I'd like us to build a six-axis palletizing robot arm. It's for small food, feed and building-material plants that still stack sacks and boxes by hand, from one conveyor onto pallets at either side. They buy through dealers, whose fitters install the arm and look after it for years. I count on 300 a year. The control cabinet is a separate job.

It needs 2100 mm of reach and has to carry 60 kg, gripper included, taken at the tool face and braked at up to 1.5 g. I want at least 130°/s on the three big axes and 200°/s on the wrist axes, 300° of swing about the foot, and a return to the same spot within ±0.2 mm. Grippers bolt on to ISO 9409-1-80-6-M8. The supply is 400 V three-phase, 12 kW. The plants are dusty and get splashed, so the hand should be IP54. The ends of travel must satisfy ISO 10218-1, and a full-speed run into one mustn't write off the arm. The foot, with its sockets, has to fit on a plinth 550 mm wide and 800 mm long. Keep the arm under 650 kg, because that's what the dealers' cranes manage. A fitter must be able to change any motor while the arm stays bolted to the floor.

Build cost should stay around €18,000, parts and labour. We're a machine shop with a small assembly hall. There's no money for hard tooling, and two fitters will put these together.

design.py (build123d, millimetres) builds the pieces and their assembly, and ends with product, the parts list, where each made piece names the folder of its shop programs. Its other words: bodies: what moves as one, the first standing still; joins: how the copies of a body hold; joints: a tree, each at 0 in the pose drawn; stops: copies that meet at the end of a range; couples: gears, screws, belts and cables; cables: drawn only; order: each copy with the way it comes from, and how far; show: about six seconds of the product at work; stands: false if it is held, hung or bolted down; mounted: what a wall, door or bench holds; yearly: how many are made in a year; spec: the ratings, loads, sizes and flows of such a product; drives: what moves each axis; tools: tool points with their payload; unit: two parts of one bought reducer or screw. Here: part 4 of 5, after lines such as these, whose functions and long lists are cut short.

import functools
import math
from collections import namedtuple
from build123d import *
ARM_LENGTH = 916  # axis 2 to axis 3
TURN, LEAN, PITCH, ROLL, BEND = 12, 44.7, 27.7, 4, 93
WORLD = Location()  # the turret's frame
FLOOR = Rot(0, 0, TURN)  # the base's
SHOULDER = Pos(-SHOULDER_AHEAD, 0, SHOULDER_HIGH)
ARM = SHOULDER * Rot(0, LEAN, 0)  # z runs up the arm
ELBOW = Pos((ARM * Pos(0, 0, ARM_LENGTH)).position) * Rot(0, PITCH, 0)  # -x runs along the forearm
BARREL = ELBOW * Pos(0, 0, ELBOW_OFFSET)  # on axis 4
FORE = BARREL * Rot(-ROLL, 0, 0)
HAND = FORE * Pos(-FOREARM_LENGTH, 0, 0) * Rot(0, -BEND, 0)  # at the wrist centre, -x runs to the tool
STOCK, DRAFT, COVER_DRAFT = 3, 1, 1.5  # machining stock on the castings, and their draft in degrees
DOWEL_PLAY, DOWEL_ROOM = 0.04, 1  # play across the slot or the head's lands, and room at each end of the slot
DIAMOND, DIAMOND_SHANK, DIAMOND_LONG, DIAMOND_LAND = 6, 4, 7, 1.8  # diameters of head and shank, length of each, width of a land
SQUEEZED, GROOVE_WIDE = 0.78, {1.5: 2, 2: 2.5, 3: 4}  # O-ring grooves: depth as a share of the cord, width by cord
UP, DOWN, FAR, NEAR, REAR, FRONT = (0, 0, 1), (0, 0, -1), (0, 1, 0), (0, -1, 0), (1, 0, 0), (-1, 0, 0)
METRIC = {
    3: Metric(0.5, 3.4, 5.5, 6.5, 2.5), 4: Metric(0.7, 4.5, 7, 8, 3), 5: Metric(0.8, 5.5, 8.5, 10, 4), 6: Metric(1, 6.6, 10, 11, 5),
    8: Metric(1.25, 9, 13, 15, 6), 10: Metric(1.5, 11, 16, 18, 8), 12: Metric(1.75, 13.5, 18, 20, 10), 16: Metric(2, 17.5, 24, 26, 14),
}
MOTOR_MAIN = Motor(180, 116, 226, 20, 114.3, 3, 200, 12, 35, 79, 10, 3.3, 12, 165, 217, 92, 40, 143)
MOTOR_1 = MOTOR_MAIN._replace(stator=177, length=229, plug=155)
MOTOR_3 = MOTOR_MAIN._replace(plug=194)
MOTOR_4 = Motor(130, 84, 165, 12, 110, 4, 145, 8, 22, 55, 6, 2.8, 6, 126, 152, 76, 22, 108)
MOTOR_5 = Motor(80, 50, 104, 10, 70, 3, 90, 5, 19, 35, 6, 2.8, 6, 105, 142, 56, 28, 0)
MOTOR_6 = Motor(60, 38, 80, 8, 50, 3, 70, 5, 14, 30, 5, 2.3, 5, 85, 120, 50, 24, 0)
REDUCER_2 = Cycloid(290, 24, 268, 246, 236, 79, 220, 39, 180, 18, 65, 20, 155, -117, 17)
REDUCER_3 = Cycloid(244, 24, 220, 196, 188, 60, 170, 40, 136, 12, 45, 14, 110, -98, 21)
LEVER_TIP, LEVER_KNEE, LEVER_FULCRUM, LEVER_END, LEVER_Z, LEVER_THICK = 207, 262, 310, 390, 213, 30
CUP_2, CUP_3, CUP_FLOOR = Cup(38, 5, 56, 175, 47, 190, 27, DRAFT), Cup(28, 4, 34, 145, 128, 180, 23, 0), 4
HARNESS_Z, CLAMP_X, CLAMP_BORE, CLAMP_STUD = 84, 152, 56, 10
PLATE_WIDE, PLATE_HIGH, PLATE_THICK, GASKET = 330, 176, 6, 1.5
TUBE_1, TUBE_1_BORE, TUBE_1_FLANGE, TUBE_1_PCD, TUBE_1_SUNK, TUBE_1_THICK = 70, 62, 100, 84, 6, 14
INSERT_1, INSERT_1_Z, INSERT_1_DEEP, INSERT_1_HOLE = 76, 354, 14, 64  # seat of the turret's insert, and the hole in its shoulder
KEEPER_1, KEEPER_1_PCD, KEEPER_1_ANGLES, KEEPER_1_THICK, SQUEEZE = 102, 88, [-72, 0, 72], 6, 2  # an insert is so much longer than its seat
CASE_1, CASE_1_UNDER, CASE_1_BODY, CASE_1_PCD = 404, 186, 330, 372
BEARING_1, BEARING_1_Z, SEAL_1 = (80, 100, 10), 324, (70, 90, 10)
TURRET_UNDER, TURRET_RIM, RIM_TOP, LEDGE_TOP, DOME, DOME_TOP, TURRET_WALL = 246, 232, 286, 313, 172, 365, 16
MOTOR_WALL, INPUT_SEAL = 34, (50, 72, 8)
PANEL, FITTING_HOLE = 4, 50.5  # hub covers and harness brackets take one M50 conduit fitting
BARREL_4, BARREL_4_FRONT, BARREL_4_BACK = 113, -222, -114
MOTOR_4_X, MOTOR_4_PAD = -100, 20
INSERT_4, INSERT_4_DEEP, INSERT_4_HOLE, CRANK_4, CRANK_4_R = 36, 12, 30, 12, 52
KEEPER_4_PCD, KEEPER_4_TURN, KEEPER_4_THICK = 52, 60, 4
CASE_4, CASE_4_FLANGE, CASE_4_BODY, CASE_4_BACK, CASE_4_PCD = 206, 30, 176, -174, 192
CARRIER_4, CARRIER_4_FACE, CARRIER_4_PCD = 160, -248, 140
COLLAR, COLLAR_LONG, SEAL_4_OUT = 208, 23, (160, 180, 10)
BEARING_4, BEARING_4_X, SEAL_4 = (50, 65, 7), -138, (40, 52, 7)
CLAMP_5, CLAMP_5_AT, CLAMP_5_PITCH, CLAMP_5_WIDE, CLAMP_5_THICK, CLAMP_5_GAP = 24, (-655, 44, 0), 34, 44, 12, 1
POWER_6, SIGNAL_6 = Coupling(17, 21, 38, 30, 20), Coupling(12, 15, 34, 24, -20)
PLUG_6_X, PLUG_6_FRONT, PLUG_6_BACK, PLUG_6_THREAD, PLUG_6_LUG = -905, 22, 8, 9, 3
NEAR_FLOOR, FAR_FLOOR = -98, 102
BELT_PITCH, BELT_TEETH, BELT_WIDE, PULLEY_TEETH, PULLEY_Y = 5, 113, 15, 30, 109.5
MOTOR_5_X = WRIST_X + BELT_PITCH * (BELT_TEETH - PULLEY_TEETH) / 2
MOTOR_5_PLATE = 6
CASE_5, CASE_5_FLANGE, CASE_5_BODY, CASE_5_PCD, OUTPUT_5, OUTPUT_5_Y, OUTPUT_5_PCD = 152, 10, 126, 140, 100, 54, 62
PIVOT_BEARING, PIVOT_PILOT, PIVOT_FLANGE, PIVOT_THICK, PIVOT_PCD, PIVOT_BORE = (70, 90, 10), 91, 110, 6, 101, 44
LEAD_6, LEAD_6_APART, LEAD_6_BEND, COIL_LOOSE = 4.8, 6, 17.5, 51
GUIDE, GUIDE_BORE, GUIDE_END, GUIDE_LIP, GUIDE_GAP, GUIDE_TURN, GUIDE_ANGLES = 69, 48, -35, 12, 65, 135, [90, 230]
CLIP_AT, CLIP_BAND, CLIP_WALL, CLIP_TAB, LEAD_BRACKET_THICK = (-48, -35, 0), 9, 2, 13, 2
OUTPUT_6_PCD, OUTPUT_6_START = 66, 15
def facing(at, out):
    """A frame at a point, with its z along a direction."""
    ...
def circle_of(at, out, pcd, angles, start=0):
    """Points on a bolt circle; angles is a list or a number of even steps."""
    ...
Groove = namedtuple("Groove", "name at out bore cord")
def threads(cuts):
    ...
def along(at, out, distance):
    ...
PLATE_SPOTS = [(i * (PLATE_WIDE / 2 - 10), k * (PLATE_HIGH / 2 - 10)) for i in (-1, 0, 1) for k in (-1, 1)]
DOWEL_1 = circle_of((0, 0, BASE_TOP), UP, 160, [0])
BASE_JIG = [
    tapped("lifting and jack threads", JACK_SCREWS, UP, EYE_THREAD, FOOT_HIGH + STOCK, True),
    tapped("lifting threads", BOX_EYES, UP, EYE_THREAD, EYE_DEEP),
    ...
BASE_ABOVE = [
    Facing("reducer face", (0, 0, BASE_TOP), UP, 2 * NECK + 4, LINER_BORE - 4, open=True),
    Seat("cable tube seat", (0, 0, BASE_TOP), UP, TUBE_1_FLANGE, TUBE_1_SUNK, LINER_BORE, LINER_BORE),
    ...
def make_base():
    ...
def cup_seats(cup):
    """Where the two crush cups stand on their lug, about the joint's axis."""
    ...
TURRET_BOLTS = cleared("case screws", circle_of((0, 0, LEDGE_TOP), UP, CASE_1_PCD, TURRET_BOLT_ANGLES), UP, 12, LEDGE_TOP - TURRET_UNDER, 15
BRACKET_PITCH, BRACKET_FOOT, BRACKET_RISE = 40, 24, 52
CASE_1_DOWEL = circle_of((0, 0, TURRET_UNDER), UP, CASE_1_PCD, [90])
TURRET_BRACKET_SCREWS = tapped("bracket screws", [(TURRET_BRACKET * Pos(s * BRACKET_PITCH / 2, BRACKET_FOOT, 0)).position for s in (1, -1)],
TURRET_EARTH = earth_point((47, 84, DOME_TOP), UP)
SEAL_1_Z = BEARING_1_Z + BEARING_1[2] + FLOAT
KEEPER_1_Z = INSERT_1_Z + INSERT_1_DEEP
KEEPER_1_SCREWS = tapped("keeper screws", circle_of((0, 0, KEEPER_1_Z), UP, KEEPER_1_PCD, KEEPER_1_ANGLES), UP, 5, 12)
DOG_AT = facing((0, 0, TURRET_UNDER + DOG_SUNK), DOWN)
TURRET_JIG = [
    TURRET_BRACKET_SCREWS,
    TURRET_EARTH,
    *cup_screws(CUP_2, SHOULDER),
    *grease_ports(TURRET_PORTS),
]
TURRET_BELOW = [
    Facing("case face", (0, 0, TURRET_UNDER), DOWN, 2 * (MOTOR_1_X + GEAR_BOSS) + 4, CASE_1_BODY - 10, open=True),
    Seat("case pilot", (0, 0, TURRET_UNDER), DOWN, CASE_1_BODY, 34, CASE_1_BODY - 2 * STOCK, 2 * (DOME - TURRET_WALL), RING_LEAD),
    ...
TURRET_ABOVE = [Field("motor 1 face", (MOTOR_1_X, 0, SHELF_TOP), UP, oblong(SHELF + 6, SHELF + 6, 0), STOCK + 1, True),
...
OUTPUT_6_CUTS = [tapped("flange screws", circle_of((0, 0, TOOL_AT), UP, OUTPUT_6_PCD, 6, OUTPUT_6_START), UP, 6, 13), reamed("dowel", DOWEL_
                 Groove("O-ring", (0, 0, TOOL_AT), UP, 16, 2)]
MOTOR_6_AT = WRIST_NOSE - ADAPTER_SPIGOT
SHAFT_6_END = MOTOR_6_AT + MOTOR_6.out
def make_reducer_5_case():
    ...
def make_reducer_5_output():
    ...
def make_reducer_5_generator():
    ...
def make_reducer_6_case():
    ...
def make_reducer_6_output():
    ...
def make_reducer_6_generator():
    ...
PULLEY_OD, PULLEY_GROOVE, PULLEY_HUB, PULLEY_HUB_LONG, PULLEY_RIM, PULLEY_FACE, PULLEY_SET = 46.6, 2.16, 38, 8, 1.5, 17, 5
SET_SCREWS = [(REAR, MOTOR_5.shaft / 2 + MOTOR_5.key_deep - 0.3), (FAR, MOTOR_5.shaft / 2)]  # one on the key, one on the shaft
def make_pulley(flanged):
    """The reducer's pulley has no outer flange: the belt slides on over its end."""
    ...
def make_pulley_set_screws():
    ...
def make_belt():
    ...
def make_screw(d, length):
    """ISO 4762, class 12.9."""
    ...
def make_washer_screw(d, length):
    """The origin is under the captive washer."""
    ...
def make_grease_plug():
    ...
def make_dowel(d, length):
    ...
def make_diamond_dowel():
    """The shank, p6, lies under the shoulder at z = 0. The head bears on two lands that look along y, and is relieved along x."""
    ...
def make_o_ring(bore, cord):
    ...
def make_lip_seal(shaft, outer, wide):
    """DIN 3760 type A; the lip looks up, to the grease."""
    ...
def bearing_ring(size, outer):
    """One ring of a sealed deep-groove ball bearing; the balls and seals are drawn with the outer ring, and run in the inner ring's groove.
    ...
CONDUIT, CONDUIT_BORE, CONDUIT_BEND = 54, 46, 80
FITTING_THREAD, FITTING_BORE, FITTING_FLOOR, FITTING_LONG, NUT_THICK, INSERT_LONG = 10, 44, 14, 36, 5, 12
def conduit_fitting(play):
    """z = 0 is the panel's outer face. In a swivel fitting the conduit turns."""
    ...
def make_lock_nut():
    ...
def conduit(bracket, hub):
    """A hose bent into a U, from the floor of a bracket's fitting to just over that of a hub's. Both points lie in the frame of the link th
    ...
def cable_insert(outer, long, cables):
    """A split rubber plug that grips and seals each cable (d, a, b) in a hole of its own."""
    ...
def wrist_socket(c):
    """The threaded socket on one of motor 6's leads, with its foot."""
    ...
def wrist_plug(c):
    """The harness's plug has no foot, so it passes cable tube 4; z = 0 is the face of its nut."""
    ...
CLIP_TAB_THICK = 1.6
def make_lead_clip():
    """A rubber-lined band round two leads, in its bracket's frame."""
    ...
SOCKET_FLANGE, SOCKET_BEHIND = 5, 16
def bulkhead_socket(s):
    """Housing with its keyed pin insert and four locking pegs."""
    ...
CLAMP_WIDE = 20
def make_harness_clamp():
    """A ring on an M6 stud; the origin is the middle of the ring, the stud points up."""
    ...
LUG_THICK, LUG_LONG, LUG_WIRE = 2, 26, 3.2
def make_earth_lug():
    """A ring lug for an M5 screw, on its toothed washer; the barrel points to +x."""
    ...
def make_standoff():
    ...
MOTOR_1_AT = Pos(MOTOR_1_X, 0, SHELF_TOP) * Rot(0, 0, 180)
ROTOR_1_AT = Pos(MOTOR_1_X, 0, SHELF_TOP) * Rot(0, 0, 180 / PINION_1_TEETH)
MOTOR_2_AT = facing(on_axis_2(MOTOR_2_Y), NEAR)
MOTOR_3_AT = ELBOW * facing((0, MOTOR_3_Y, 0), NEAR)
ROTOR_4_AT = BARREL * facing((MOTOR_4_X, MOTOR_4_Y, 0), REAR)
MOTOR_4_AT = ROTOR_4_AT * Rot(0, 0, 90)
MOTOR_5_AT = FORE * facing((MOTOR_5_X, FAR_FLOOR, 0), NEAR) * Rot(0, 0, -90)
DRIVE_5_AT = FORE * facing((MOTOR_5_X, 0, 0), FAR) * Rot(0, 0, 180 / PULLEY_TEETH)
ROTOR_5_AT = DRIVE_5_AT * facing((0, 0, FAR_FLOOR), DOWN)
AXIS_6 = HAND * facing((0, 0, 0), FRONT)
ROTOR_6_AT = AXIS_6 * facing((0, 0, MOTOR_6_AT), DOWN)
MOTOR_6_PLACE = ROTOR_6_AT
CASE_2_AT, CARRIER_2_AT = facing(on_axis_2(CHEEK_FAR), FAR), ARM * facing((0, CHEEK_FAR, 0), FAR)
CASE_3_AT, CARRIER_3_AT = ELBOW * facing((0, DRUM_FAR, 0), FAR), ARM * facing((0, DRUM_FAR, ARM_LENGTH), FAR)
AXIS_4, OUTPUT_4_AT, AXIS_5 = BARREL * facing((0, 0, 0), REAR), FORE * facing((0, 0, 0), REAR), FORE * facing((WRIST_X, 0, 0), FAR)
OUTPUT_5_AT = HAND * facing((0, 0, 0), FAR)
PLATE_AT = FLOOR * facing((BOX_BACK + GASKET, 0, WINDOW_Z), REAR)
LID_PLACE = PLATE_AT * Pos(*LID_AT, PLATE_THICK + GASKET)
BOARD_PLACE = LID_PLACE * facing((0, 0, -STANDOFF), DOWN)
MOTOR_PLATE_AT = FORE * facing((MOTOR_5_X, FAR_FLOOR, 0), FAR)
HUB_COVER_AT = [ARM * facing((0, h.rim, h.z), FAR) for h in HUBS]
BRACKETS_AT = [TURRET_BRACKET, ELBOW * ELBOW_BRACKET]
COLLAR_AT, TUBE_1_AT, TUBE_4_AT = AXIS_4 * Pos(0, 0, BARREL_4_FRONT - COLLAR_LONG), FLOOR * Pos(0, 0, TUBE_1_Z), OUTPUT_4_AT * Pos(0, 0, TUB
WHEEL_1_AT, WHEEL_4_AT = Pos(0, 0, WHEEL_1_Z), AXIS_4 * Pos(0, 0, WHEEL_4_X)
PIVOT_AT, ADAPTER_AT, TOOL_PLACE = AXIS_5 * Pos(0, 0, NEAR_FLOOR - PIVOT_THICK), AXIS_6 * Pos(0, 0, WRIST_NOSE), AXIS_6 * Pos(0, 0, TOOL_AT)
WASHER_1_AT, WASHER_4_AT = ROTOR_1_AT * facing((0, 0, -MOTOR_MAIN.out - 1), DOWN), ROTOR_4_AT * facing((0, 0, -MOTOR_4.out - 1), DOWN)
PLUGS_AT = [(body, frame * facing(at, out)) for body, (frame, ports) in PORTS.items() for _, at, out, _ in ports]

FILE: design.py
LEVER_AT = FLOOR * Pos(0, 0, LEVER_Z)
CUPS_AT = {2: [SHOULDER * at for at in cup_seats(CUP_2)], 3: [ARM * AXIS_3_IN_ARM * at for at in cup_seats(CUP_3)]}
KEEPER_1_AT, KEEPER_4_AT = Pos(0, 0, KEEPER_1_Z), ELBOW * KEEPER_4_PLACE
HATCH_COVER_AT = FORE * facing(HATCH_5_FACE.at, FAR)
SADDLE_AT, CAP_AT = (FORE * facing(CLAMP_5_AT, REAR) * Rot(0, 0, turn) * Pos(CLAMP_5_GAP / 2, 0, -CLAMP_5_THICK / 2) for turn in (0, 180))
GUIDE_FRAME = AXIS_5 * Rot(0, 0, GUIDE_TURN)
GUIDE_AT = GUIDE_FRAME * Pos(0, 0, GUIDE_END - GUIDE_LONG)
LEAD_BRACKET_AT = HAND * Plane((-MOTOR_6_AT, LEAD_BRACKET_Y, 0), UP, REAR).location
FITTINGS_AT = [at * facing((0, PANEL, BRACKET_RISE), FAR) for at in BRACKETS_AT] + [at * Pos(0, 0, PANEL) for at in HUB_COVER_AT]
CONDUIT_ENDS = [[(frame.inverse() * FITTINGS_AT[k] * Pos(0, 0, FITTING_FLOOR)).position for k in pair] for frame, pair in ((WORLD, (0, 2)), (ELBOW, (1, 3)))]
CONNECTORS_AT = {c: FORE * facing((PLUG_6_X, NEAR_FLOOR - STOCK, c.z), NEAR) for c in (POWER_6, SIGNAL_6)}
WRIST_PLUGS_AT = {c: at * facing((PLUG_6_BACK, 0, c.body / 2 + 1), REAR) for c, at in CONNECTORS_AT.items()}
LUGS_AT = [PLATE_AT * facing((*EARTH_AT, 0), DOWN) * Rot(0, 0, -90)]
LUGS_AT += [frame * Plane(point.spots[0], barrel, point.out).location for frame, point, barrel in ((WORLD, TURRET_EARTH, NEAR), (ARM, ARM_EARTH, UP), (ELBOW, ELBOW_EARTH, DOWN))]


def face_ring(frame, cuts, number=0):
    """The O-ring in a groove among these cuts."""
    groove = [cut for cut in cuts if isinstance(cut, Groove)][number]
    return frame * facing(along(groove.at, groove.out, -SQUEEZED * groove.cord / 2), groove.out) * make_o_ring(groove.bore, groove.cord)


def rim_ring(pilot, cord):
    """An O-ring in a spigot's groove, drawn as fitted: stretched by about 2 % onto the groove's floor."""
    return make_o_ring(round(pilot - 2 * SQUEEZED * cord, 1), cord)


def heads(frame, holes, lift=0):
    """Where screws bear: in the counterbores of these holes, or lift over their mouths."""
    return [frame * facing(along(p, holes.out, lift - (holes.sink[1] if holes.sink else 0)), holes.out) for p in holes.spots]


def motor_heads(frame, m):
    return [frame * Pos(p) for p in circle_of((0, 0, m.flange), UP, m.pcd, 4, 45)]


# What the screws fasten: body, thread, length, places. All are set with thread locker, except the earth screws on their toothed washers.
# Screws in aluminium threads, and those on washers, are tightened as class 8.8.
SCREWS = {
    "tube 1": ("base", 5, 25, [TUBE_1_AT * Pos(p.X, p.Y, TUBE_1_THICK) for p in TUBE_1_CUTS[0].spots]),
    "carrier 1": ("base", 16, 100, heads(FLOOR, CARRIER_1_BOLTS)),
    "connector plate": ("base", 5, 16, [PLATE_AT * Pos(u, v, PLATE_THICK) for u, v in PLATE_SPOTS]),
    "sockets": ("base", 4, 10, [PLATE_AT * Pos(u, v, PLATE_THICK + SOCKET_FLANGE) for u, v in SOCKET_SPOTS]),
    "board": ("base", 3, 6, [BOARD_PLACE * Pos(u, v, BOARD_THICK) for u, v in BOARD_SPOTS]),
    "battery lid": ("base", 4, 10, [LID_PLACE * Pos(u, v, LID_THICK) for u, v in LID_SPOTS]),
    "plate earth": ("base", 5, 8, [LUGS_AT[0] * Pos(0, 0, LUG_THICK)]),
    "stop lever": ("base", 8, 30, heads(LEVER_AT, STOP_LEVER.cuts[0])),
    "turret earth": ("turret", 5, 12, [LUGS_AT[1] * Pos(0, 0, LUG_THICK)]),
    "arm earth": ("upper arm", 5, 12, [LUGS_AT[2] * Pos(0, 0, LUG_THICK)]),
    "elbow earth": ("elbow", 5, 12, [LUGS_AT[3] * Pos(0, 0, LUG_THICK)]),
    "wheel 1": ("centre gear 1", 8, 30, heads(WHEEL_1_AT, WHEEL_1.cuts[0])),
    "turret": ("turret", 12, 80, heads(WORLD, TURRET_BOLTS)),
    "stop dog": ("turret", 12, 30, heads(DOG_AT, DOG_BOLTS)),
    "stop cups 2": ("turret", 6, 16, [at * Pos(0, 0, CUP_FLOOR) for at in CUPS_AT[2]]),
    "stop cups 3": ("upper arm", 6, 16, [at * Pos(0, 0, CUP_FLOOR) for at in CUPS_AT[3]]),
    "turret keeper": ("turret", 5, 16, heads(WORLD, KEEPER_1_SCREWS, KEEPER_1_THICK)),
    "barrel keeper": ("elbow", 4, 10, heads(ELBOW, KEEPER_4_SCREWS, KEEPER_4_THICK)),
    "pinion 1": ("rotor 1", 12, 30, [WASHER_1_AT * Pos(0, 0, WASHER_1[1])]),
    "motor 1": ("turret", 12, 40, motor_heads(MOTOR_1_AT, MOTOR_MAIN)),
    "case 2": ("turret", 10, 35, heads(CASE_2_AT, cycloid_case_cuts(REDUCER_2)[0])),
    "motor 2": ("turret", 12, 40, motor_heads(MOTOR_2_AT, MOTOR_MAIN)),
    "input 2": ("rotor 2", 12, 80, [CASE_2_AT * Pos(0, 0, REDUCER_2.gear_end)]),
    "turret bracket": ("turret", 6, 16, heads(WORLD, TURRET_BRACKET_SCREWS, PANEL)),
    "carrier 2": ("upper arm", 12, 45, heads(ARM, ARM_BOLTS[0])),
    "carrier 3": ("upper arm", 12, 45, heads(ARM, ARM_BOLTS[1])),
    "hub covers": ("upper arm", 5, 12, [place for holes in ARM_COVER_SCREWS for place in heads(ARM, holes, PANEL)]),
    "case 3": ("elbow", 10, 35, heads(CASE_3_AT, cycloid_case_cuts(REDUCER_3)[0])),
    "motor 3": ("elbow", 12, 40, motor_heads(MOTOR_3_AT, MOTOR_3)),
    "input 3": ("rotor 3", 12, 65, [CASE_3_AT * Pos(0, 0, REDUCER_3.gear_end)]),
    "elbow bracket": ("elbow", 6, 16, heads(ELBOW, ELBOW_BRACKET_SCREWS, PANEL)),
    "wheel 4": ("centre gear 4", 5, 20, heads(WHEEL_4_AT, WHEEL_4.cuts[0])),
    "collar": ("elbow", 6, 60, heads(COLLAR_AT, COLLAR_CUTS[0])),
    "pinion 4": ("rotor 4", 6, 16, [WASHER_4_AT * Pos(0, 0, WASHER_4[1])]),
    "motor 4": ("elbow", 8, 30, motor_heads(MOTOR_4_AT, MOTOR_4)),
    "tube 4": ("forearm", 4, 20, heads(TUBE_4_AT, TUBE_4_CUTS[0])),
    "forearm": ("forearm", 10, 35, heads(FORE, FOREARM_BOLTS)),
    "case 5": ("forearm", 6, 25, heads(AXIS_5, CASE_5_BOLTS)),

    "output 5": ("wrist", 10, 25, heads(HAND, WRIST_BOLTS)),
    "pivot": ("forearm", 5, 16, heads(PIVOT_AT, PIVOT_CUTS[0])),
    "motor 5": ("forearm", 5, 16, motor_heads(MOTOR_5_AT, MOTOR_5)),
    "motor plate": ("forearm", 5, 20, [MOTOR_PLATE_AT * Pos(u, v, MOTOR_5_PLATE) for u, v in PLATE_5_SPOTS]),
    "connectors": ("forearm", 4, 10, heads(FORE, PLUG_6_SCREWS, PLUG_6_LUG)),
    "forearm clamp": ("forearm", 4, 40, [HATCH_COVER_AT * Pos(u, v, PANEL) for u, v in CLAMP_5_SPOTS]),
    "hatch cover": ("forearm", 5, 12, heads(FORE, HATCH_5_SCREWS, PANEL)),
    "lead guide": ("forearm", 3, 8, heads(GUIDE_AT, GUIDE_BOLTS)),
    "lead bracket": ("wrist", 3, 8, heads(ADAPTER_AT, LEAD_BRACKET_SCREWS, LEAD_BRACKET_THICK)),
    "lead clip": ("wrist", 3, 6, heads(LEAD_BRACKET_AT, CLIP_SCREW, CLIP_TAB_THICK)),
    "cable cover": ("forearm", 4, 20, heads(FORE, cover_cuts(False)[0])),
    "belt cover": ("forearm", 4, 20, heads(FORE, cover_cuts(True)[0])),
    "motor 6": ("wrist", 5, 16, motor_heads(MOTOR_6_PLACE, MOTOR_6)),
    "case 6": ("wrist", 4, 40, heads(AXIS_6, CASE_6_BOLTS)),
    "generator 6": ("rotor 6", 5, 16, [AXIS_6 * Pos(0, 0, SHAFT_6_END + 5)]),
    "tool flange": ("flange", 6, 25, heads(TOOL_PLACE, TOOL_BOLTS)),
}
ON_WASHERS = ("forearm", "output 5", "motor plate")
PLATED = ("motor 1", "motor 4")


def screw_name(key):
    return "{} M{}x{}".format("Washer screw" if key in ON_WASHERS else "Screw", *SCREWS[key][1:3])


def screws(d, length, washer=False):
    return [place * (make_washer_screw if washer else make_screw)(d, length) for key, (_, *size, places) in SCREWS.items() if size == [d, length] and (key in ON_WASHERS) == washer for place in places]


def screw_names(key):
    before = sum(len(SCREWS[k][3]) for k in list(SCREWS)[:list(SCREWS).index(key)] if screw_name(k) == screw_name(key))
    return [f"{screw_name(key)}-{before + k + 1}" for k in range(len(SCREWS[key][3]))]


# ================================================================ the harness's way
# Each cable has its diameter and its place (a, b) in the bundle. A station of the way is (body, frame, centre, heading, the bundle's a axis).
POWER = {1: (14, 8, -19.5), 2: (14, -8, -19.5), 3: (12, 13.5, 0), 4: (9, -13, 0), 5: (7, 3.7, -3.7), 6: (7, -3.7, 3.7)}
SIGNAL = {1: (6, 21, -12), 2: (6, -21, -12), 3: (6, 0, 12), 4: (6, 0, -12), 5: (6, -3.7, -3.7), 6: (6, 3.7, 3.7)}
EARTH = {"turret": (4, 0, 18), "upper arm": (4, 9, 13), "elbow": (4, -9, 13)}
BASE_SHIFT, LOOP = 3, 60  # the full bundle lies off its axis along b; radius of its bends in the base


def run(body, frame, at, heading, first, moves, last=None):
    """Stations along straights (a length) and quarter bends (the way that it turns to, radius). The bundle twists evenly until its a axis lies along last."""
    at, heading, first = Vector(at), Vector(heading), Vector(first)
    stations = [(at, heading, first)]
    for move in moves:
        if isinstance(move, tuple):
            onward = Vector(move[0])
            at, heading, first = at + (heading + onward) * move[1], onward, first.rotate(Axis((0, 0, 0), heading.cross(onward)), 90)
        else:
            at = at + heading * move
        stations.append((at, heading, first))
    twist = first.get_signed_angle(Vector(last), heading) if last else 0
    return [(body, frame, at, heading, first.rotate(Axis((0, 0, 0), heading), twist * k / len(moves))) for k, (at, heading, first) in enumerate(stations)]


def through_conduit(body, frame, start, end, first, last):
    """From the floor of one fitting to that of the other."""
    span, top = Vector(end.X - start.X, 0, end.Z - start.Z), max(start.Y, end.Y) + FITTING_LONG - FITTING_FLOOR + 2
    legs = [[(top - y) / count] * count for y in (start.Y, end.Y) for count in [math.ceil((top - y) / 80)]]
    return run(body, frame, start, FAR, first, [*legs[0], (span.normalized(), CONDUIT_BEND), span.length - 2 * CONDUIT_BEND, (NEAR, CONDUIT_BEND), *legs[1]], last)


BRACKET_X, HUB_2_INSERT, HUB_3_INSERT = BARREL_4_BACK + BRACKET_RISE, *(h.rim + PANEL + FITTING_FLOOR - INSERT_LONG for h in HUBS)
# In the base the bundle makes a loop, so that 0.77 m of it share the twist of axis 1.
IN_CLAMP = run("base", FLOOR, (CLAMP_X + CLAMP_WIDE / 2, 0, HARNESS_Z), FRONT, DOWN, [CLAMP_WIDE, (FAR, LOOP), (FRONT, LOOP), CLAMP_X - CLAMP_WIDE / 2 - LOOP, (NEAR, LOOP), (REAR, LOOP), (UP, LOOP), 60])
IN_ROOF = run("turret", WORLD, (0, 0, INSERT_1_Z), UP, REAR, [DOME_TOP - INSERT_1_Z])
THROUGH_BASE = [("base", FLOOR, (225, 0, HARNESS_Z), FRONT, DOWN)] + IN_CLAMP + IN_ROOF
TO_BRACKET = run("turret", WORLD, (0, BASE_SHIFT, DOME_TOP + BASE_SHIFT), UP, REAR, [(FAR, BRACKET_RISE - BASE_SHIFT), CONDUIT_ENDS[0][0].Y - INSERT_LONG - BRACKET_RISE])
OVER_SHOULDER = through_conduit("turret", WORLD, *CONDUIT_ENDS[0], REAR, Plane(ARM).x_dir)
IN_HUB_2 = run("upper arm", ARM, (0, HUB_2_INSERT + INSERT_LONG, 0), NEAR, REAR, [INSERT_LONG, (UP, 41)])
IN_HUB_3 = run("upper arm", ARM, (0, HUB_3_INSERT - 44, ARM_LENGTH - 44), UP, REAR, [(FAR, 44), INSERT_LONG])
OVER_ELBOW = through_conduit("elbow", ELBOW, *CONDUIT_ENDS[1][::-1], Plane(ELBOW.inverse() * ARM).x_dir, DOWN)
TO_SHOULDER = TO_BRACKET + OVER_SHOULDER[:-1] + IN_HUB_2[:2]
TO_ELBOW = TO_SHOULDER + IN_HUB_2[2:] + [("upper arm", ARM, (0, y, z), (0, 0.1, 1), REAR) for y, z in ((132, 150), (160, 390), (200, 770))] + IN_HUB_3 + OVER_ELBOW[1:]
TO_ELBOW.append(("elbow", ELBOW, (BRACKET_X, CONDUIT_ENDS[1][0].Y - INSERT_LONG - 4, ELBOW_BRACKET_Z), NEAR, DOWN))
IN_BARREL = run("elbow", BARREL, (MOTOR_4_X + SQUEEZE, 0, 0), FRONT, DOWN, [INSERT_4_DEEP + SQUEEZE])
IN_FOREARM = run("forearm", FORE, along(CLAMP_5_AT, REAR, CLAMP_WIDE / 2), FRONT, DOWN, [CLAMP_WIDE])
THROUGH_FOREARM = IN_BARREL + [("forearm", FORE, (x, 0, 0), FRONT, DOWN) for x in (-290, -480)] + IN_FOREARM
# Behind the pivot the two leads of motor 6 go round the guide's lip and lie in a coil, whose other end is clipped to the wrist.
# As axis 5 turns, the coil draws from 1.85 turns at a radius of 50 to 2.4 turns at 37.5, just off the drum: never under 7.7 diameters.
PIVOT_INSERT_Y, PIVOT_INSERT_LONG, LIP_BEND = -96, 14, GUIDE_LIP + LEAD_6 / 2 + 0.2
IN_PIVOT = run("forearm", GUIDE_FRAME, (0, -LIP_BEND, PIVOT_INSERT_Y), UP, REAR, [PIVOT_INSERT_LONG + 3, (REAR, LEAD_6_BEND), GUIDE / 2 - GUIDE_LIP - LEAD_6_BEND, (FAR, LIP_BEND)])
CLIP_Y, COIL_WRAP, COIL_STEPS = CLIP_AT[1] - CLIP_WALL - LEAD_6 / 2, 900 - GUIDE_TURN - BEND, 15


def on_coil(k):
    """The coil's k-th station: it opens in the first third of a turn, and the pair lies over to enter the clip."""
    share, start = k / COIL_STEPS, IN_PIVOT[-1][2]
    radius = min(start.X + (COIL_LOOSE - start.X) * math.sin(min(k / 3, 1) * math.pi / 2), -CLIP_AT[0] + 1.5 * (COIL_STEPS - k))
    over = math.radians(max(90 - 45 * (COIL_STEPS - k), 0))
    return ("forearm" if share < 0.5 else "wrist", GUIDE_FRAME * Rot(0, 0, share * COIL_WRAP), (radius, 0, start.Z + share * (CLIP_Y - start.Z)), FAR, (math.sin(over), 0, -math.cos(over)))


IN_WRIST = [on_coil(k) for k in range(1, COIL_STEPS + 1)] + [("wrist", HAND, *station) for station in (
    ((CLIP_AT[0], CLIP_Y, 8), UP, FRONT), ((-43, -31, 27), (0.4, 0.65, 0.65), (-1, 0.5, 0)), ((-26, -11, 36), (0.85, 0.5, 0.05), (-0.5, 1, 0)),
    ((MOTOR_6.length - MOTOR_6_AT, 0, (MOTOR_6.frame + OUTLET_HIGH) / 2), REAR, FAR))]


def bundle(first, *earths, shift=0):
    """The cables of this axis and of those beyond it, and the earth wires of these links."""
    return [(d, a, b + shift) for d, a, b in [kind[n] for kind in (POWER, SIGNAL) for n in range(first, 7)] + [EARTH[link] for link in earths]]


# The inserts that hold the cables on both sides of each joint: diameter, length, cables, stations. Those under a keeper or a cap are drawn before they are squeezed.
INSERTS = {
    "Base insert": (CLAMP_BORE, CLAMP_WIDE, bundle(1, *EARTH, shift=BASE_SHIFT), IN_CLAMP[:1]),
    "Turret insert": (INSERT_1, INSERT_1_DEEP + SQUEEZE, bundle(1, *EARTH, shift=BASE_SHIFT), IN_ROOF[:1]),
    "Shoulder insert": (FITTING_BORE, INSERT_LONG, bundle(3, "upper arm", "elbow"), [TO_BRACKET[-1], IN_HUB_2[0]]),
    "Elbow insert": (FITTING_BORE, INSERT_LONG, bundle(3, "elbow"), [IN_HUB_3[1], OVER_ELBOW[-1]]),
    "Barrel insert": (INSERT_4, INSERT_4_DEEP + SQUEEZE, bundle(5), IN_BARREL[:1]),
    "Forearm insert": (CLAMP_5, CLAMP_WIDE, bundle(5), IN_FOREARM[:1]),
    "Pivot insert": (PIVOT_BORE, PIVOT_INSERT_LONG, [(LEAD_6, s * LEAD_6_APART / 2, -LIP_BEND) for s in (1, -1)], [("forearm", GUIDE_FRAME, (0, 0, PIVOT_INSERT_Y), UP, REAR)]),
}


def inserts(name):
    *sizes, stations = INSERTS[name]
    plug = cable_insert(*sizes)
    return [frame * Plane(at, first, heading).location * plug for _, frame, at, heading, first in stations]


if __name__ == "__main__":
    bracket, set_screws, nut, cup_2, cup_3 = make_harness_bracket(), make_pulley_set_screws(), make_lock_nut(), make_stop_cup_2(), make_stop_cup_3()
    fixed, swivel = conduit_fitting(0), conduit_fitting(0.4)
    pulleys_at = [AXIS_5 * Pos(0, 0, PULLEY_Y), DRIVE_5_AT * Pos(0, 0, PULLEY_Y)]
    assembly = Compound(children=[
        FLOOR * make_base(),  # Base-1
        PLATE_AT * Pos(0, 0, -GASKET) * make_plate_gasket(),  # Plate gasket-1
        PLATE_AT * make_connector_plate(),  # Connector plate-1
        PLATE_AT * Pos(POWER_SOCKET.u, 0, PLATE_THICK) * bulkhead_socket(POWER_SOCKET),  # Power socket-1
        PLATE_AT * Pos(SIGNAL_SOCKET.u, 0, PLATE_THICK) * bulkhead_socket(SIGNAL_SOCKET),  # Signal socket-1
        LID_PLACE * Pos(0, 0, -GASKET) * make_lid_gasket(),  # Lid gasket-1
        LID_PLACE * make_battery_lid(),  # Battery lid-1
        *[BOARD_PLACE * Pos(u, v, -STANDOFF) * make_standoff() for u, v in BOARD_SPOTS],  # Standoff
        BOARD_PLACE * make_battery_board(),  # Battery board-1
        *[place * make_earth_lug() for place in LUGS_AT],  # Earth lug
        FLOOR * Pos(CLAMP_X, 0, HARNESS_Z) * make_harness_clamp(),  # Harness clamp-1
        LEVER_AT * make_stop_lever(),  # Stop lever-1
        DOG_AT * make_stop_dog(),  # Stop dog-1
        *[place * cup_2 for place in CUPS_AT[2]],  # Stop cup 2
        *[place * cup_3 for place in CUPS_AT[3]],  # Stop cup 3
        TUBE_1_AT * make_cable_liner(),  # Cable liner-1
        TUBE_1_AT * make_cable_tube_1(),  # Cable tube 1-1
        face_ring(FLOOR, BASE_ABOVE),  # O-ring 265x3-1
        face_ring(FLOOR, BASE_ABOVE, 1),  # O-ring 68x2-1
        FLOOR * make_reducer_1_carrier(),  # Reducer 1 carrier-1
        WORLD * make_reducer_1_case(),  # Reducer 1 case-1
        WORLD * make_reducer_1_sun(),  # Reducer 1 sun gear-1
        Pos(0, 0, CASE_1_GROOVE) * rim_ring(CASE_1_BODY, 3),  # O-ring 320x3-1
        WHEEL_1_AT * make_wheel_1(),  # Wheel 1-1
        Pos(0, 0, BEARING_1_Z) * bearing_ring(BEARING_1, False),  # Bearing 1 inner ring-1
        Pos(0, 0, BEARING_1_Z) * bearing_ring(BEARING_1, True),  # Bearing 1 outer ring-1
        facing((0, 0, SEAL_1_Z + SEAL_1[2] + 2), DOWN) * make_lip_seal(*SEAL_1),  # Seal 70x90-1
        WORLD * make_turret(),  # Turret-1
        *[face_ring(*seat) for seat in ((WORLD, TURRET_ABOVE), (WORLD, TURRET_NEAR), (ELBOW, ELBOW_NEAR))],  # O-ring 130x3
        MOTOR_1_AT * motor_stator(MOTOR_1),  # Motor 1 stator-1
        MOTOR_1_AT * motor_brake(MOTOR_1),  # Motor 1 brake-1
        MOTOR_1_AT * motor_encoder(MOTOR_1),  # Motor 1 encoder-1
        ROTOR_1_AT * motor_rotor(MOTOR_1),  # Motor 1 rotor-1
        ROTOR_1_AT * make_pinion_1(),  # Pinion 1-1
        WASHER_1_AT * make_end_washer_1(),  # End washer 1-1
        MOTOR_2_AT * motor_stator(MOTOR_MAIN),  # Motor 2 stator-1
        MOTOR_2_AT * motor_brake(MOTOR_MAIN),  # Motor 2 brake-1
        MOTOR_2_AT * motor_encoder(MOTOR_MAIN),  # Motor 2 encoder-1
        MOTOR_2_AT * motor_rotor(MOTOR_MAIN),  # Motor 2 rotor-1
        CASE_2_AT * cycloid_case(REDUCER_2),  # Reducer 2 case-1
        CARRIER_2_AT * cycloid_carrier(REDUCER_2),  # Reducer 2 carrier-1
        CASE_2_AT * cycloid_input(REDUCER_2),  # Reducer 2 input gear-1
        CASE_2_AT * Pos(0, 0, -8) * rim_ring(REDUCER_2.pilot, 3),  # O-ring 236x3-1
        *[at * Pos(0, 0, r.motor + MOTOR_MAIN.rise + 4) * make_lip_seal(*INPUT_SEAL) for at, r in ((CASE_2_AT, REDUCER_2), (CASE_3_AT, REDUCER_3))],  # Seal 50x72
        face_ring(CARRIER_2_AT, cycloid_carrier_cuts(REDUCER_2)),  # O-ring 155x3-1
        face_ring(CARRIER_3_AT, cycloid_carrier_cuts(REDUCER_3)),  # O-ring 110x3-1
        ARM * make_upper_arm(),  # Upper arm-1
        HUB_COVER_AT[0] * make_shoulder_cover(),  # Shoulder cover-1
        HUB_COVER_AT[1] * make_elbow_cover(),  # Elbow cover-1
        *[place * bracket for place in BRACKETS_AT],  # Harness bracket
        *[place * fixed for place in FITTINGS_AT[:2]],  # Conduit fitting
        *[place * swivel for place in FITTINGS_AT[2:]],  # Swivel fitting
        *[place * Pos(0, 0, -PANEL - NUT_THICK) * nut for place in FITTINGS_AT],  # Lock nut
        WORLD * conduit(*CONDUIT_ENDS[0]),  # Shoulder conduit-1
        ELBOW * conduit(*CONDUIT_ENDS[1]),  # Elbow conduit-1
        *inserts("Base insert"),  # Base insert
        *inserts("Turret insert"),  # Turret insert
        *inserts("Shoulder insert"),  # Shoulder insert
        *inserts("Elbow insert"),  # Elbow insert
        *inserts("Barrel insert"),  # Barrel insert
        *inserts("Forearm insert"),  # Forearm insert
        *inserts("Pivot insert"),  # Pivot insert
        KEEPER_1_AT * make_turret_keeper(),  # Turret keeper-1
        KEEPER_4_AT * make_barrel_keeper(),  # Barrel keeper-1
        ELBOW * make_elbow_housing(),  # Elbow housing-1
        CASE_3_AT * cycloid_case(REDUCER_3),  # Reducer 3 case-1
        CARRIER_3_AT * cycloid_carrier(REDUCER_3),  # Reducer 3 carrier-1
        CASE_3_AT * cycloid_input(REDUCER_3),  # Reducer 3 input gear-1
        CASE_3_AT * Pos(0, 0, -8) * rim_ring(REDUCER_3.pilot, 3),  # O-ring 187x3-1
        MOTOR_3_AT * motor_stator(MOTOR_3),  # Motor 3 stator-1
        MOTOR_3_AT * motor_brake(MOTOR_3),  # Motor 3 brake-1
        MOTOR_3_AT * motor_encoder(MOTOR_3),  # Motor 3 encoder-1
        MOTOR_3_AT * motor_rotor(MOTOR_3),  # Motor 3 rotor-1
        face_ring(ELBOW, ELBOW_REAR),  # O-ring 116x3-1
        MOTOR_4_AT * motor_stator(MOTOR_4),  # Motor 4 stator-1
        MOTOR_4_AT * motor_brake(MOTOR_4),  # Motor 4 brake-1
        MOTOR_4_AT * motor_encoder(MOTOR_4),  # Motor 4 encoder-1
        ROTOR_4_AT * motor_rotor(MOTOR_4),  # Motor 4 rotor-1
        ROTOR_4_AT * make_pinion_4(),  # Pinion 4-1
        WASHER_4_AT * make_end_washer_4(),  # End washer 4-1
        WHEEL_4_AT * make_wheel_4(),  # Wheel 4-1
        AXIS_4 * make_reducer_4_case(),  # Reducer 4 case-1
        OUTPUT_4_AT * make_reducer_4_carrier(),  # Reducer 4 carrier-1
        AXIS_4 * make_reducer_4_rollers(),  # Reducer 4 rollers-1
        AXIS_4 * make_reducer_4_sun(),  # Reducer 4 sun gear-1
        AXIS_4 * Pos(0, 0, CASE_4_GROOVE) * rim_ring(CASE_4_BODY, 2),  # O-ring 169x2-1
        AXIS_4 * Pos(0, 0, BEARING_4_X) * bearing_ring(BEARING_4, False),  # Bearing 4 inner ring-1
        AXIS_4 * Pos(0, 0, BEARING_4_X) * bearing_ring(BEARING_4, True),  # Bearing 4 outer ring-1
        AXIS_4 * facing((0, 0, SEAL_4_X + SEAL_4[2] + 2), DOWN) * make_lip_seal(*SEAL_4),  # Seal 40x52-1
        AXIS_4 * Pos(0, 0, COLLAR_GROOVE) * rim_ring(SEAL_4_OUT[1], 1.5),  # O-ring 174x1.5-1
        COLLAR_AT * make_collar(),  # Collar-1
        COLLAR_AT * Pos(0, 0, 8) * make_lip_seal(*SEAL_4_OUT),  # Seal 160x180-1
        TUBE_4_AT * make_cable_tube_4(),  # Cable tube 4-1
        face_ring(OUTPUT_4_AT, CARRIER_4_CUTS),  # O-ring 45x2-1
        face_ring(OUTPUT_4_AT, CARRIER_4_CUTS, 1),  # O-ring 14x2-1
        FORE * make_forearm(),  # Forearm-1
        HATCH_COVER_AT * make_hatch_cover(),  # Hatch cover-1
        SADDLE_AT * make_forearm_clamp(),  # Forearm clamp-1
        CAP_AT * make_forearm_clamp_cap(),  # Forearm clamp cap-1
        CONNECTORS_AT[POWER_6] * wrist_socket(POWER_6),  # Wrist connector-1
        WRIST_PLUGS_AT[POWER_6] * wrist_plug(POWER_6),  # Wrist plug-1
        CONNECTORS_AT[SIGNAL_6] * wrist_socket(SIGNAL_6),  # Encoder connector-1
        WRIST_PLUGS_AT[SIGNAL_6] * wrist_plug(SIGNAL_6),  # Encoder plug-1
        FORE * make_cable_cover(),  # Cable cover-1
        FORE * make_belt_cover(),  # Belt cover-1
        MOTOR_PLATE_AT * make_motor_plate(),  # Motor plate-1
        MOTOR_5_AT * motor_stator(MOTOR_5),  # Motor 5 stator-1
        MOTOR_5_AT * motor_brake(MOTOR_5),  # Motor 5 brake-1
        MOTOR_5_AT * motor_encoder(MOTOR_5),  # Motor 5 encoder-1
        ROTOR_5_AT * motor_rotor(MOTOR_5),  # Motor 5 rotor-1
        pulleys_at[0] * make_pulley(False),  # Plain pulley-1
        pulleys_at[0] * set_screws,  # Plain pulley set screws-1
        pulleys_at[1] * make_pulley(True),  # Pulley-1
        pulleys_at[1] * set_screws,  # Pulley set screws-1
        pulleys_at[0] * Pos(0, 0, PULLEY_HUB_LONG + PULLEY_RIM + PULLEY_FACE / 2) * make_belt(),  # Belt-1
        AXIS_5 * make_reducer_5_case(),  # Reducer 5 case-1
        OUTPUT_5_AT * make_reducer_5_output(),  # Reducer 5 output-1
        AXIS_5 * make_reducer_5_generator(),  # Reducer 5 wave generator-1
        PIVOT_AT * make_wrist_pivot(),  # Wrist pivot-1
        GUIDE_AT * make_lead_guide(),  # Lead guide-1

        AXIS_5 * Pos(0, 0, BEARING_5_Y) * bearing_ring(PIVOT_BEARING, False),  # Bearing 5 inner ring-1
        AXIS_5 * Pos(0, 0, BEARING_5_Y) * bearing_ring(PIVOT_BEARING, True),  # Bearing 5 outer ring-1
        HAND * make_wrist_body(),  # Wrist body-1
        ADAPTER_AT * make_motor_adapter(),  # Motor adapter-1
        LEAD_BRACKET_AT * make_lead_bracket(),  # Lead bracket-1
        LEAD_BRACKET_AT * make_lead_clip(),  # Lead clip-1
        face_ring(ADAPTER_AT, ADAPTER_CUTS),  # O-ring 54x1.5-1
        face_ring(AXIS_6, CASE_6_CUTS),  # O-ring 105x2-1
        MOTOR_6_PLACE * motor_stator(MOTOR_6),  # Motor 6 stator-1
        MOTOR_6_PLACE * motor_brake(MOTOR_6),  # Motor 6 brake-1
        MOTOR_6_PLACE * motor_encoder(MOTOR_6),  # Motor 6 encoder-1
        ROTOR_6_AT * motor_rotor(MOTOR_6),  # Motor 6 rotor-1
        AXIS_6 * make_reducer_6_case(),  # Reducer 6 case-1
        AXIS_6 * make_reducer_6_output(),  # Reducer 6 output-1
        AXIS_6 * make_reducer_6_generator(),  # Reducer 6 wave generator-1
        face_ring(AXIS_6, OUTPUT_6_CUTS),  # O-ring 16x2-1
        TOOL_PLACE * make_tool_flange(),  # Tool flange-1
        *[place * make_grease_plug() for _, place in PLUGS_AT],  # Grease plug
        FLOOR * Pos(DOWEL_1[0]) * Pos(0, 0, -15) * make_dowel(12, 30),  # Dowel 12x30-1
        Pos(CASE_1_DOWEL[0]) * Pos(0, 0, -12) * make_dowel(10, 24),  # Dowel 10x24-1
        *[at * Pos(r.dowel, 0, r.out - 12) * make_dowel(12, 24) for at, r in ((CARRIER_2_AT, REDUCER_2), (CARRIER_3_AT, REDUCER_3))],  # Dowel 12x24
        OUTPUT_4_AT * Pos(DOWEL_4[0].Y, 0, CARRIER_4_FACE - 7) * make_dowel(8, 18),  # Dowel 8x18-1
        *[place * make_diamond_dowel() for place in (OUTPUT_5_AT * Pos(40, 0, OUTPUT_5_Y), AXIS_6 * Pos(DOWEL_6[0]) * Rot(0, 0, -OUTPUT_6_START) * Rot(180, 0, 0))],  # Dowel 6x14
        *screws(3, 6),  # Screw M3x6
        *screws(3, 8),  # Screw M3x8
        *screws(4, 10),  # Screw M4x10
        *screws(4, 20),  # Screw M4x20
        *screws(4, 40),  # Screw M4x40
        *screws(5, 8),  # Screw M5x8
        *screws(5, 12),  # Screw M5x12
        *screws(5, 16),  # Screw M5x16
        *screws(5, 20),  # Screw M5x20
        *screws(5, 25),  # Screw M5x25
        *screws(6, 16),  # Screw M6x16
        *screws(6, 25),  # Screw M6x25
        *screws(6, 60),  # Screw M6x60
        *screws(8, 30),  # Screw M8x30
        *screws(10, 35),  # Screw M10x35
        *screws(12, 30),  # Screw M12x30
        *screws(12, 40),  # Screw M12x40
        *screws(12, 45),  # Screw M12x45
        *screws(12, 65),  # Screw M12x65
        *screws(12, 80),  # Screw M12x80
        *screws(16, 100),  # Screw M16x100
        *screws(5, 20, washer=True),  # Washer screw M5x20
        *screws(10, 25, washer=True),  # Washer screw M10x25
        *screws(10, 35, washer=True),  # Washer screw M10x35
    ])


# ================================================================ harness
# The cabinet is left out. It holds the mains breaker, six servo drives that limit each motor's current, the fused 24 V supply and a
# two-channel stop circuit that takes the drives' power and the brakes' 24 V away. Rails, all through the two sockets on the base:
#   400 V 3-phase PWM from drives 1 to 6, power socket (24B, 70 A contacts for 1 and 2, 40 A for 3), one screened cable with earth a motor:
#     motors 1, 2: 17 A, 42 A peak, 4 x 4 mm2 (20 A in this bundle, 90 C insulation);  motor 3: 10 A, 28 A peak, 4 x 2.5;  motor 4: 4 A, 12 A peak, 4 x 1.0;
#     motor 5: 2.8 A, 8.4 A peak, 4 x 0.75;  motor 6: 1.7 A, 5 A peak, 4 x 0.5
#   24 V DC from each drive's brake output, a pair in the same cable: brakes 1 to 3 1.0 A each, 4 0.6 A, 5 and 6 0.4 A each
#   5 V DC and RS-485 from each drive's encoder input, signal socket (16B), one cable of three pairs an encoder: 0.15 A each
#   3.6 V DC from the two fused lithium cells on the battery board, by its lead to the signal socket and on in the third pair: 60 uA each
#   Protective earth from the power socket: a wire of 2.5 mm2 each to the lugs on connector plate, turret, upper arm and elbow,
#     and a core in each motor cable, which earths forearm and wrist through the flanges of motors 5 and 6
# All are robot cables for 360 degrees of twist a metre; axis 1 asks 230, axes 2 and 3 under 200, axis 4 330. Rubber inserts grip them on both sides of each joint,
# so that no twist or pull reaches a plug. The cables of motor 6 end in two unlike plugs under the cable cover; its own leads are long enough to draw it out of the wrist.
def way(frame, vector):
    """A direction of a frame, in the product's."""
    return [round(v, 5) for v in ((frame * Pos(vector)).position - frame.position).normalized()]


def spot(frame, point):
    return [round(v, 3) for v in (frame * Pos(point)).position]


def stop(body, frame, point, heading):
    return [body, spot(frame, point), way(frame, heading)]


def in_bundle(route, a, b):
    """A cable's points along a route of (body, frame, centre, heading, the bundle's a axis)."""
    points = []
    for body, frame, centre, heading, first in route:
        second = Vector(heading).cross(Vector(first)).normalized()
        points.append(stop(body, frame, Vector(centre) + second.cross(Vector(heading).normalized()) * a + second * b, heading))
    return points


def plug_end(body, frame, m, power, heading):
    """Where a cable enters the side of a motor's plug."""
    if power:
        at, r = Vector(0, m.frame / 2 + plug_high(m) * 0.75, m.plug), m.frame * 0.22 * 0.85 / 2
    else:
        at, r = Vector(0, m.frame / 2 - 5 + 15 * (m.frame < 150), m.length + m.cap_high / 2 + 1), m.cap_high * 0.4
    return stop(body, frame, at - Vector(heading) * r, heading)


def cable(axis, power):
    d, a, b = (POWER if power else SIGNAL)[axis]
    socket, spread = (POWER_SOCKET, 2.2) if power else (SIGNAL_SOCKET, 1.7)
    points = [stop("base", PLATE_AT, (socket.u - b * 0.5, -a * spread, PLATE_THICK - SOCKET_BEHIND), DOWN)] + in_bundle(THROUGH_BASE, a, b + BASE_SHIFT)
    if axis > 2:
        points += in_bundle(TO_ELBOW, a, b)
    if axis > 4:
        points += in_bundle(THROUGH_FOREARM, a, b)
    if axis == 1:
        points += [stop("turret", WORLD, (48, -58, 470) if power else (40, -28, 520), (0.5, -0.5, 0.7) if power else (0.2, -0.25, 1)),
                   plug_end("turret", MOTOR_1_AT, MOTOR_1, power, FRONT)]
        if not power:
            points.insert(-1, stop("turret", WORLD, (66, -72, 628), (0.6, -0.4, 0.7)))
    elif axis == 2:
        route = ([((22, -34, 500), UP), ((20, -100, 610), (-0.25, -1, 0.45)), ((-40, -205, 680), (-0.3, -0.35, 1))] if power else
                 [((16, -10, 500), UP), ((14, -95, 585), (-0.25, -1, 0.3)), ((-46, -245, 625), (-0.1, -1, 0.4)), ((-58, -314, 680), (-0.65, -0.3, 0.7))])
        points += [stop("turret", WORLD, at, heading) for at, heading in [((a, b + BASE_SHIFT, 400), UP)] + route]
        points.append(plug_end("turret", MOTOR_2_AT, MOTOR_MAIN, power, FRONT))
    elif axis == 3:
        points += [stop("elbow", ELBOW, (-10, 5, 150) if power else (-10, 5, 176), (1, 0, -0.2) if power else REAR),
                   stop("elbow", ELBOW, (104, -85, 128) if power else (112, -100, 135), NEAR), plug_end("elbow", MOTOR_3_AT, MOTOR_3, power, FRONT)]
    elif axis == 4:
        points += [stop("elbow", ELBOW, (-10, 8, 196) if power else (-5, 2, 168), REAR), stop("elbow", ELBOW, (60, -2, 196 if power else 168), (1, -0.3, 0)),
                   stop("elbow", ELBOW, (108, -110, 196) if power else (112, -115, 168), NEAR)]
        points += [stop("elbow", ELBOW, (60, -184, 188), (-1, 0, -0.3))] * power + [plug_end("elbow", MOTOR_4_AT, MOTOR_4, power, DOWN)]
    elif axis == 5:
        z, y = PLUG_5_APART / 2 * (-1 if power else 1), FAR_FLOOR - MOTOR_5.length - MOTOR_5.cap_high - PLUG_5_HIGH
        points += [stop("forearm", FORE, (-738, -26, z), (-0.45, -0.89, 0)), stop("forearm", FORE, (MOTOR_5_X + PLUG_5_HALF, y, z), FRONT)]
    else:
        c = POWER_6 if power else SIGNAL_6
        points += [stop("forearm", FORE, (-765, -66, c.z), (-0.65, -0.76, 0)), stop("forearm", WRIST_PLUGS_AT[c], (0, 0, c.long), DOWN)]
    return {"d": d, "finish": "black rubber", "through": points}


def wrist_lead(power):
    c, a = (POWER_6, -LEAD_6_APART / 2) if power else (SIGNAL_6, LEAD_6_APART / 2)
    route = in_bundle(IN_PIVOT + IN_WRIST, a, 0)
    x, y, z = (FORE.inverse() * Pos(route[0][1])).position
    points = [stop("forearm", CONNECTORS_AT[c], (-PLUG_6_FRONT, 0, c.body / 2 + 1), FRONT), stop("forearm", FORE, (x + LEAD_6_BEND + 2, y - LEAD_6_BEND - 2, z), FRONT)]
    return {"d": LEAD_6, "finish": "black rubber", "through": points + route}


def lug_end(body, number):
    return stop(body, LUGS_AT[number], (LUG_LONG, 0, LUG_WIRE), FRONT)


def earth_wire(body, lug, route, *last):
    d, a, b = EARTH[body]
    start = stop("base", PLATE_AT, (POWER_SOCKET.u + 4 * lug - 4, 48, PLATE_THICK - SOCKET_BEHIND), DOWN)
    return {"d": d, "finish": "green plastic", "through": [start, *in_bundle(THROUGH_BASE, a, b + BASE_SHIFT), *in_bundle(route, a, b), *last, lug_end(body, lug)]}


CABLES = [cable(axis, power) for axis in range(1, 7) for power in (True, False)] + [
    wrist_lead(True), wrist_lead(False),
    earth_wire("turret", 1, [], stop("turret", WORLD, (0, 21, 374), UP), stop("turret", WORLD, (16, 29, 391), (0.9, 0.4, 0))),
    earth_wire("upper arm", 2, TO_SHOULDER, stop("upper arm", ARM, (8, 135, 14), NEAR)),
    earth_wire("elbow", 3, TO_ELBOW, stop("elbow", ELBOW, (-88, 8, 200), (-0.6, -0.65, 0.45))),
    # The board's lead is long enough for the lid to be drawn out and turned over.
    {"d": 4, "finish": "grey plastic", "through": [stop("base", BOARD_PLACE, (*BOARD_LEAD, BOARD_THICK), UP), stop("base", PLATE_AT, (85, 30, -105), DOWN),
                                                   stop("base", PLATE_AT, (48, 45, -145), FRONT), stop("base", PLATE_AT, (12, 50, -105), UP),
                                                   stop("base", PLATE_AT, (SIGNAL_SOCKET.u + 10, 38, PLATE_THICK - SOCKET_BEHIND), UP)]},
    {"d": 4, "finish": "green plastic", "through": [stop("base", PLATE_AT, (POWER_SOCKET.u - 8, 48, PLATE_THICK - SOCKET_BEHIND), DOWN), stop("base", PLATE_AT, (-112, 42, -32), (-1, -0.4, 0)),
                                                    lug_end("base", 0)]},
]


# ================================================================ the product
RED = "#e0341f paint"


def made(material, finish, *cuts):
    return {"material": material, "finish": finish, "threads": threads([cut for group in cuts for cut in group])}


def bought(name, material, finish, grams, cuts=()):
    return {"bought": name, "material": material, "finish": finish, "grams": grams, "threads": threads(cuts)}


def servo(piece, name, m, grams):
    shares = {"stator": 0.56, "brake": 0.18, "encoder": 0.04, "rotor": 0.22}
    return {f"{piece} {part}": bought(name, "steel", "bright steel" if part == "rotor" else "#1c1c1e paint", round(grams * share), motor_end(m) if part == "rotor" else ())
            for part, share in shares.items()}


def unit(piece, name, **parts):
    return {f"{piece} {part.replace('_', ' ')}": bought(name, "bearing steel", *values) for part, values in parts.items()}


def ball_bearing(piece, size, rating, grams):
    name = f"thin section bearing {size[0]} x {size[1]} x {size[2]}, radial, {rating} kN, sealed"
    return unit(piece, name, inner_ring=("bright steel", grams * 0.4), outer_ring=("bright steel", grams * 0.6))


MADE = {
    "Base": made("ductile iron", RED, BASE_JIG, BASE_ABOVE),
    "Turret": made("ductile iron", RED, TURRET_JIG, TURRET_BELOW, TURRET_ABOVE, TURRET_FAR, TURRET_NEAR, [KEEPER_1_SCREWS]),
    "Upper arm": made("ductile iron", RED, ARM_COVER_SCREWS, ARM_JIG),
    "Elbow housing": made("aluminium A356", RED, ELBOW_JIG, ELBOW_FAR, ELBOW_NEAR, ELBOW_FRONT, ELBOW_REAR, [KEEPER_4_SCREWS]),
    "Forearm": made("aluminium A356", RED, FOREARM_JIG, FOREARM_REAR, FOREARM_FAR, FOREARM_NEAR),
    "Cable cover": made("aluminium A356", RED),
    "Belt cover": made("aluminium A356", RED),
    "Wrist body": made("aluminium A356", RED, WRIST_FRONT_CUTS),
    "Collar": made("aluminium 6061-T6", RED),
    "Motor adapter": made("aluminium 6061-T6", RED, ADAPTER_CUTS),
    "Tool flange": made("stainless steel 303", "bright steel", TOOL_CUTS),
    "Wrist pivot": made("steel C45", "blackened steel", [PIVOT_END]),
    "Cable tube 1": made("steel C45", "blackened steel"),
    "Cable tube 4": made("steel C45", "blackened steel"),
    **{gear: made("case-hardening steel 16MnCr5", "bright steel") for gear in ("Wheel 1", "Pinion 1", "Wheel 4", "Pinion 4")},
    "End washer 1": made("steel C45", "blackened steel"),
    "End washer 4": made("steel C45", "blackened steel"),
    "Connector plate": made("mild steel S235", "zinc steel", CONNECTOR_PLATE.cuts),
    "Plate gasket": made("rubber NBR", "black rubber"),
    "Battery lid": made("mild steel S235", "zinc steel", BATTERY_LID.cuts),
    "Lid gasket": made("rubber NBR", "black rubber"),
    "Shoulder cover": made("aluminium 5052-H32", RED),
    "Elbow cover": made("aluminium 5052-H32", RED),
    "Stop lever": made("structural steel S355", RED),
    "Stop dog": made("alloy steel 42CrMo4", RED),
    "Stop cup 2": made("aluminium 6061-T4", RED),
    "Stop cup 3": made("aluminium 6061-T4", RED),
    "Turret keeper": made("mild steel S235", "zinc steel"),
    "Barrel keeper": made("mild steel S235", "zinc steel"),
    "Hatch cover": made("aluminium 5052-H32", RED),
    "Forearm clamp": made("mild steel S235", "zinc steel"),
    "Forearm clamp cap": made("mild steel S235", "zinc steel", CLAMP_CAP.cuts),
    "Lead guide": made("PA12", "white plastic"),
    "Lead bracket": made("mild steel S235", "zinc steel", LEAD_BRACKET.cuts),
    "Cable liner": made("acetal (POM)", "white plastic"),
    "Harness bracket": made("mild steel S235", "zinc steel"),
    "Motor plate": made("mild steel S235", "zinc steel", MOTOR_PLATE.cuts),
    "Battery board": made("FR4", "green plastic"),
}
PULLEYS = {piece: f"timing pulley HTD 5M, 30 teeth, 15 mm belt, bore 19, keyway, {flanges}" for piece, flanges in (("Pulley", "two flanges"), ("Plain pulley", "one flange"))}
SET_THREADS = [{"d": PULLEY_SET, "pitch": METRIC[PULLEY_SET].pitch, "from": list(along((0, 0, PULLEY_HUB_LONG / 2), out, tip))} for out, tip in SET_SCREWS]
BOUGHT = {
    **servo("Motor 1", "AC servo motor 180 frame, 400 V 6 kW, 38 N m, 3000 rpm top, 24 V brake 50 N m, thermal protector, 23-bit absolute encoder, oil seal", MOTOR_1, 28000),
    **servo("Motor 2", "AC servo motor 180 frame, 400 V 5.5 kW, 35 N m, 3000 rpm top, 24 V brake 50 N m, thermal protector, 23-bit absolute encoder, oil seal", MOTOR_MAIN, 26000),
    **servo("Motor 3", "AC servo motor 180 frame, 400 V 3 kW, 19 N m, 3000 rpm top, 24 V brake 30 N m, thermal protector, 23-bit absolute encoder, oil seal", MOTOR_3, 21000),
    **servo("Motor 4", "AC servo motor 130 frame, 400 V 1.5 kW, 6 N m, 3000 rpm top, 24 V brake 10 N m, thermal protector, 23-bit absolute encoder, oil seal", MOTOR_4, 7800),
    **servo("Motor 5", "AC servo motor 80 frame, 400 V 1 kW, 3.2 N m, 5000 rpm top, 24 V brake 3.2 N m, thermal protector, 23-bit absolute encoder, keyed plugs", MOTOR_5, 3600),
    **servo("Motor 6", "AC servo motor 60 frame, 400 V 600 W, 1.9 N m, 5000 rpm top, 24 V brake 1.9 N m, thermal protector, 23-bit absolute encoder, oil seal, 0.9 m robot leads 4.8 mm", MOTOR_6, 1900),
    **unit("Reducer 1", "hollow cycloidal reducer 35 to 1, 3000 N m, with angular main bearings and output seal",
           case=(RED, 33000, CASE_1_CUTS), carrier=("grey steel", 31000), sun_gear=("bright steel", 2800, SUN_1_CUTS)),
    **unit("Reducer 2", "cycloidal reducer 121 to 1, 3700 N m, with angular main bearings and output seal",
           case=(RED, 16000), carrier=("grey steel", 26000, cycloid_carrier_cuts(REDUCER_2)), input_gear=("bright steel", 1000)),
    **unit("Reducer 3", "cycloidal reducer 121 to 1, 1600 N m, with angular main bearings and output seal",
           case=(RED, 9500), carrier=("grey steel", 12000, cycloid_carrier_cuts(REDUCER_3)), input_gear=("bright steel", 900)),
    **unit("Reducer 4", "hollow cycloidal reducer 37 to 1, 400 N m, with crossed roller main bearing of 69 kN for a tilting moment of 2450 N m, 4900 N m for a moment",
           case=("grey steel", 3900), carrier=("grey steel", 7600, CARRIER_4_CUTS), rollers=("bright steel", 430), sun_gear=("bright steel", 900, SUN_4_CUTS)),
    **unit("Reducer 5", "strain wave reducer unit 40, 100 to 1, 265 N m, with crossed roller bearing, output seal and input shaft",
           case=(RED, 2300), output=("bright steel", 1600, OUTPUT_5_CUTS), wave_generator=("bright steel", 700)),
    **unit("Reducer 6", "strain wave reducer unit 32, 80 to 1, 118 N m, with crossed roller bearing and output seal",
           case=(RED, 1800), output=("bright steel", 900, OUTPUT_6_CUTS), wave_generator=("bright steel", 400)),
    **ball_bearing("Bearing 1", BEARING_1, 12.7, 150), **ball_bearing("Bearing 4", BEARING_4, 6.1, 50), **ball_bearing("Bearing 5", PIVOT_BEARING, 12.4, 140),
    **{f"Seal {d}x{outer}": bought(f"rotary shaft seal {d} x {outer} x {wide}, type A, fkm", "rubber FKM", "black rubber", round(0.0017 * (outer ** 2 - d ** 2) * wide))
       for d, outer, wide in (SEAL_1, INPUT_SEAL, SEAL_4, SEAL_4_OUT)},
    **{f"O-ring {size}": {"bought": f"ORING {size}"}
       for size in ("265x3", "68x2", "320x3", "130x3", "236x3", "155x3", "110x3", "187x3", "116x3", "169x2", "174x1.5", "45x2", "14x2", "54x1.5", "105x2", "16x2")},
    **{f"Dowel {size}": {"bought": f"ISO2338 {size}"} for size in ("12x30", "10x24", "12x24", "8x18")},
    "Dowel 6x14": bought(f"diamond locating pin with a shoulder, hardened and ground, shank {DIAMOND_SHANK} p6 x {DIAMOND_LONG}, head {DIAMOND - DOWEL_PLAY:g} x {DIAMOND_LONG}", "steel", "bright steel", 2),
    **{screw_name(key): {"bought": f"ISO4762 M{d}x{length}"} for key, (_, d, length, _) in SCREWS.items() if key not in ON_WASHERS},
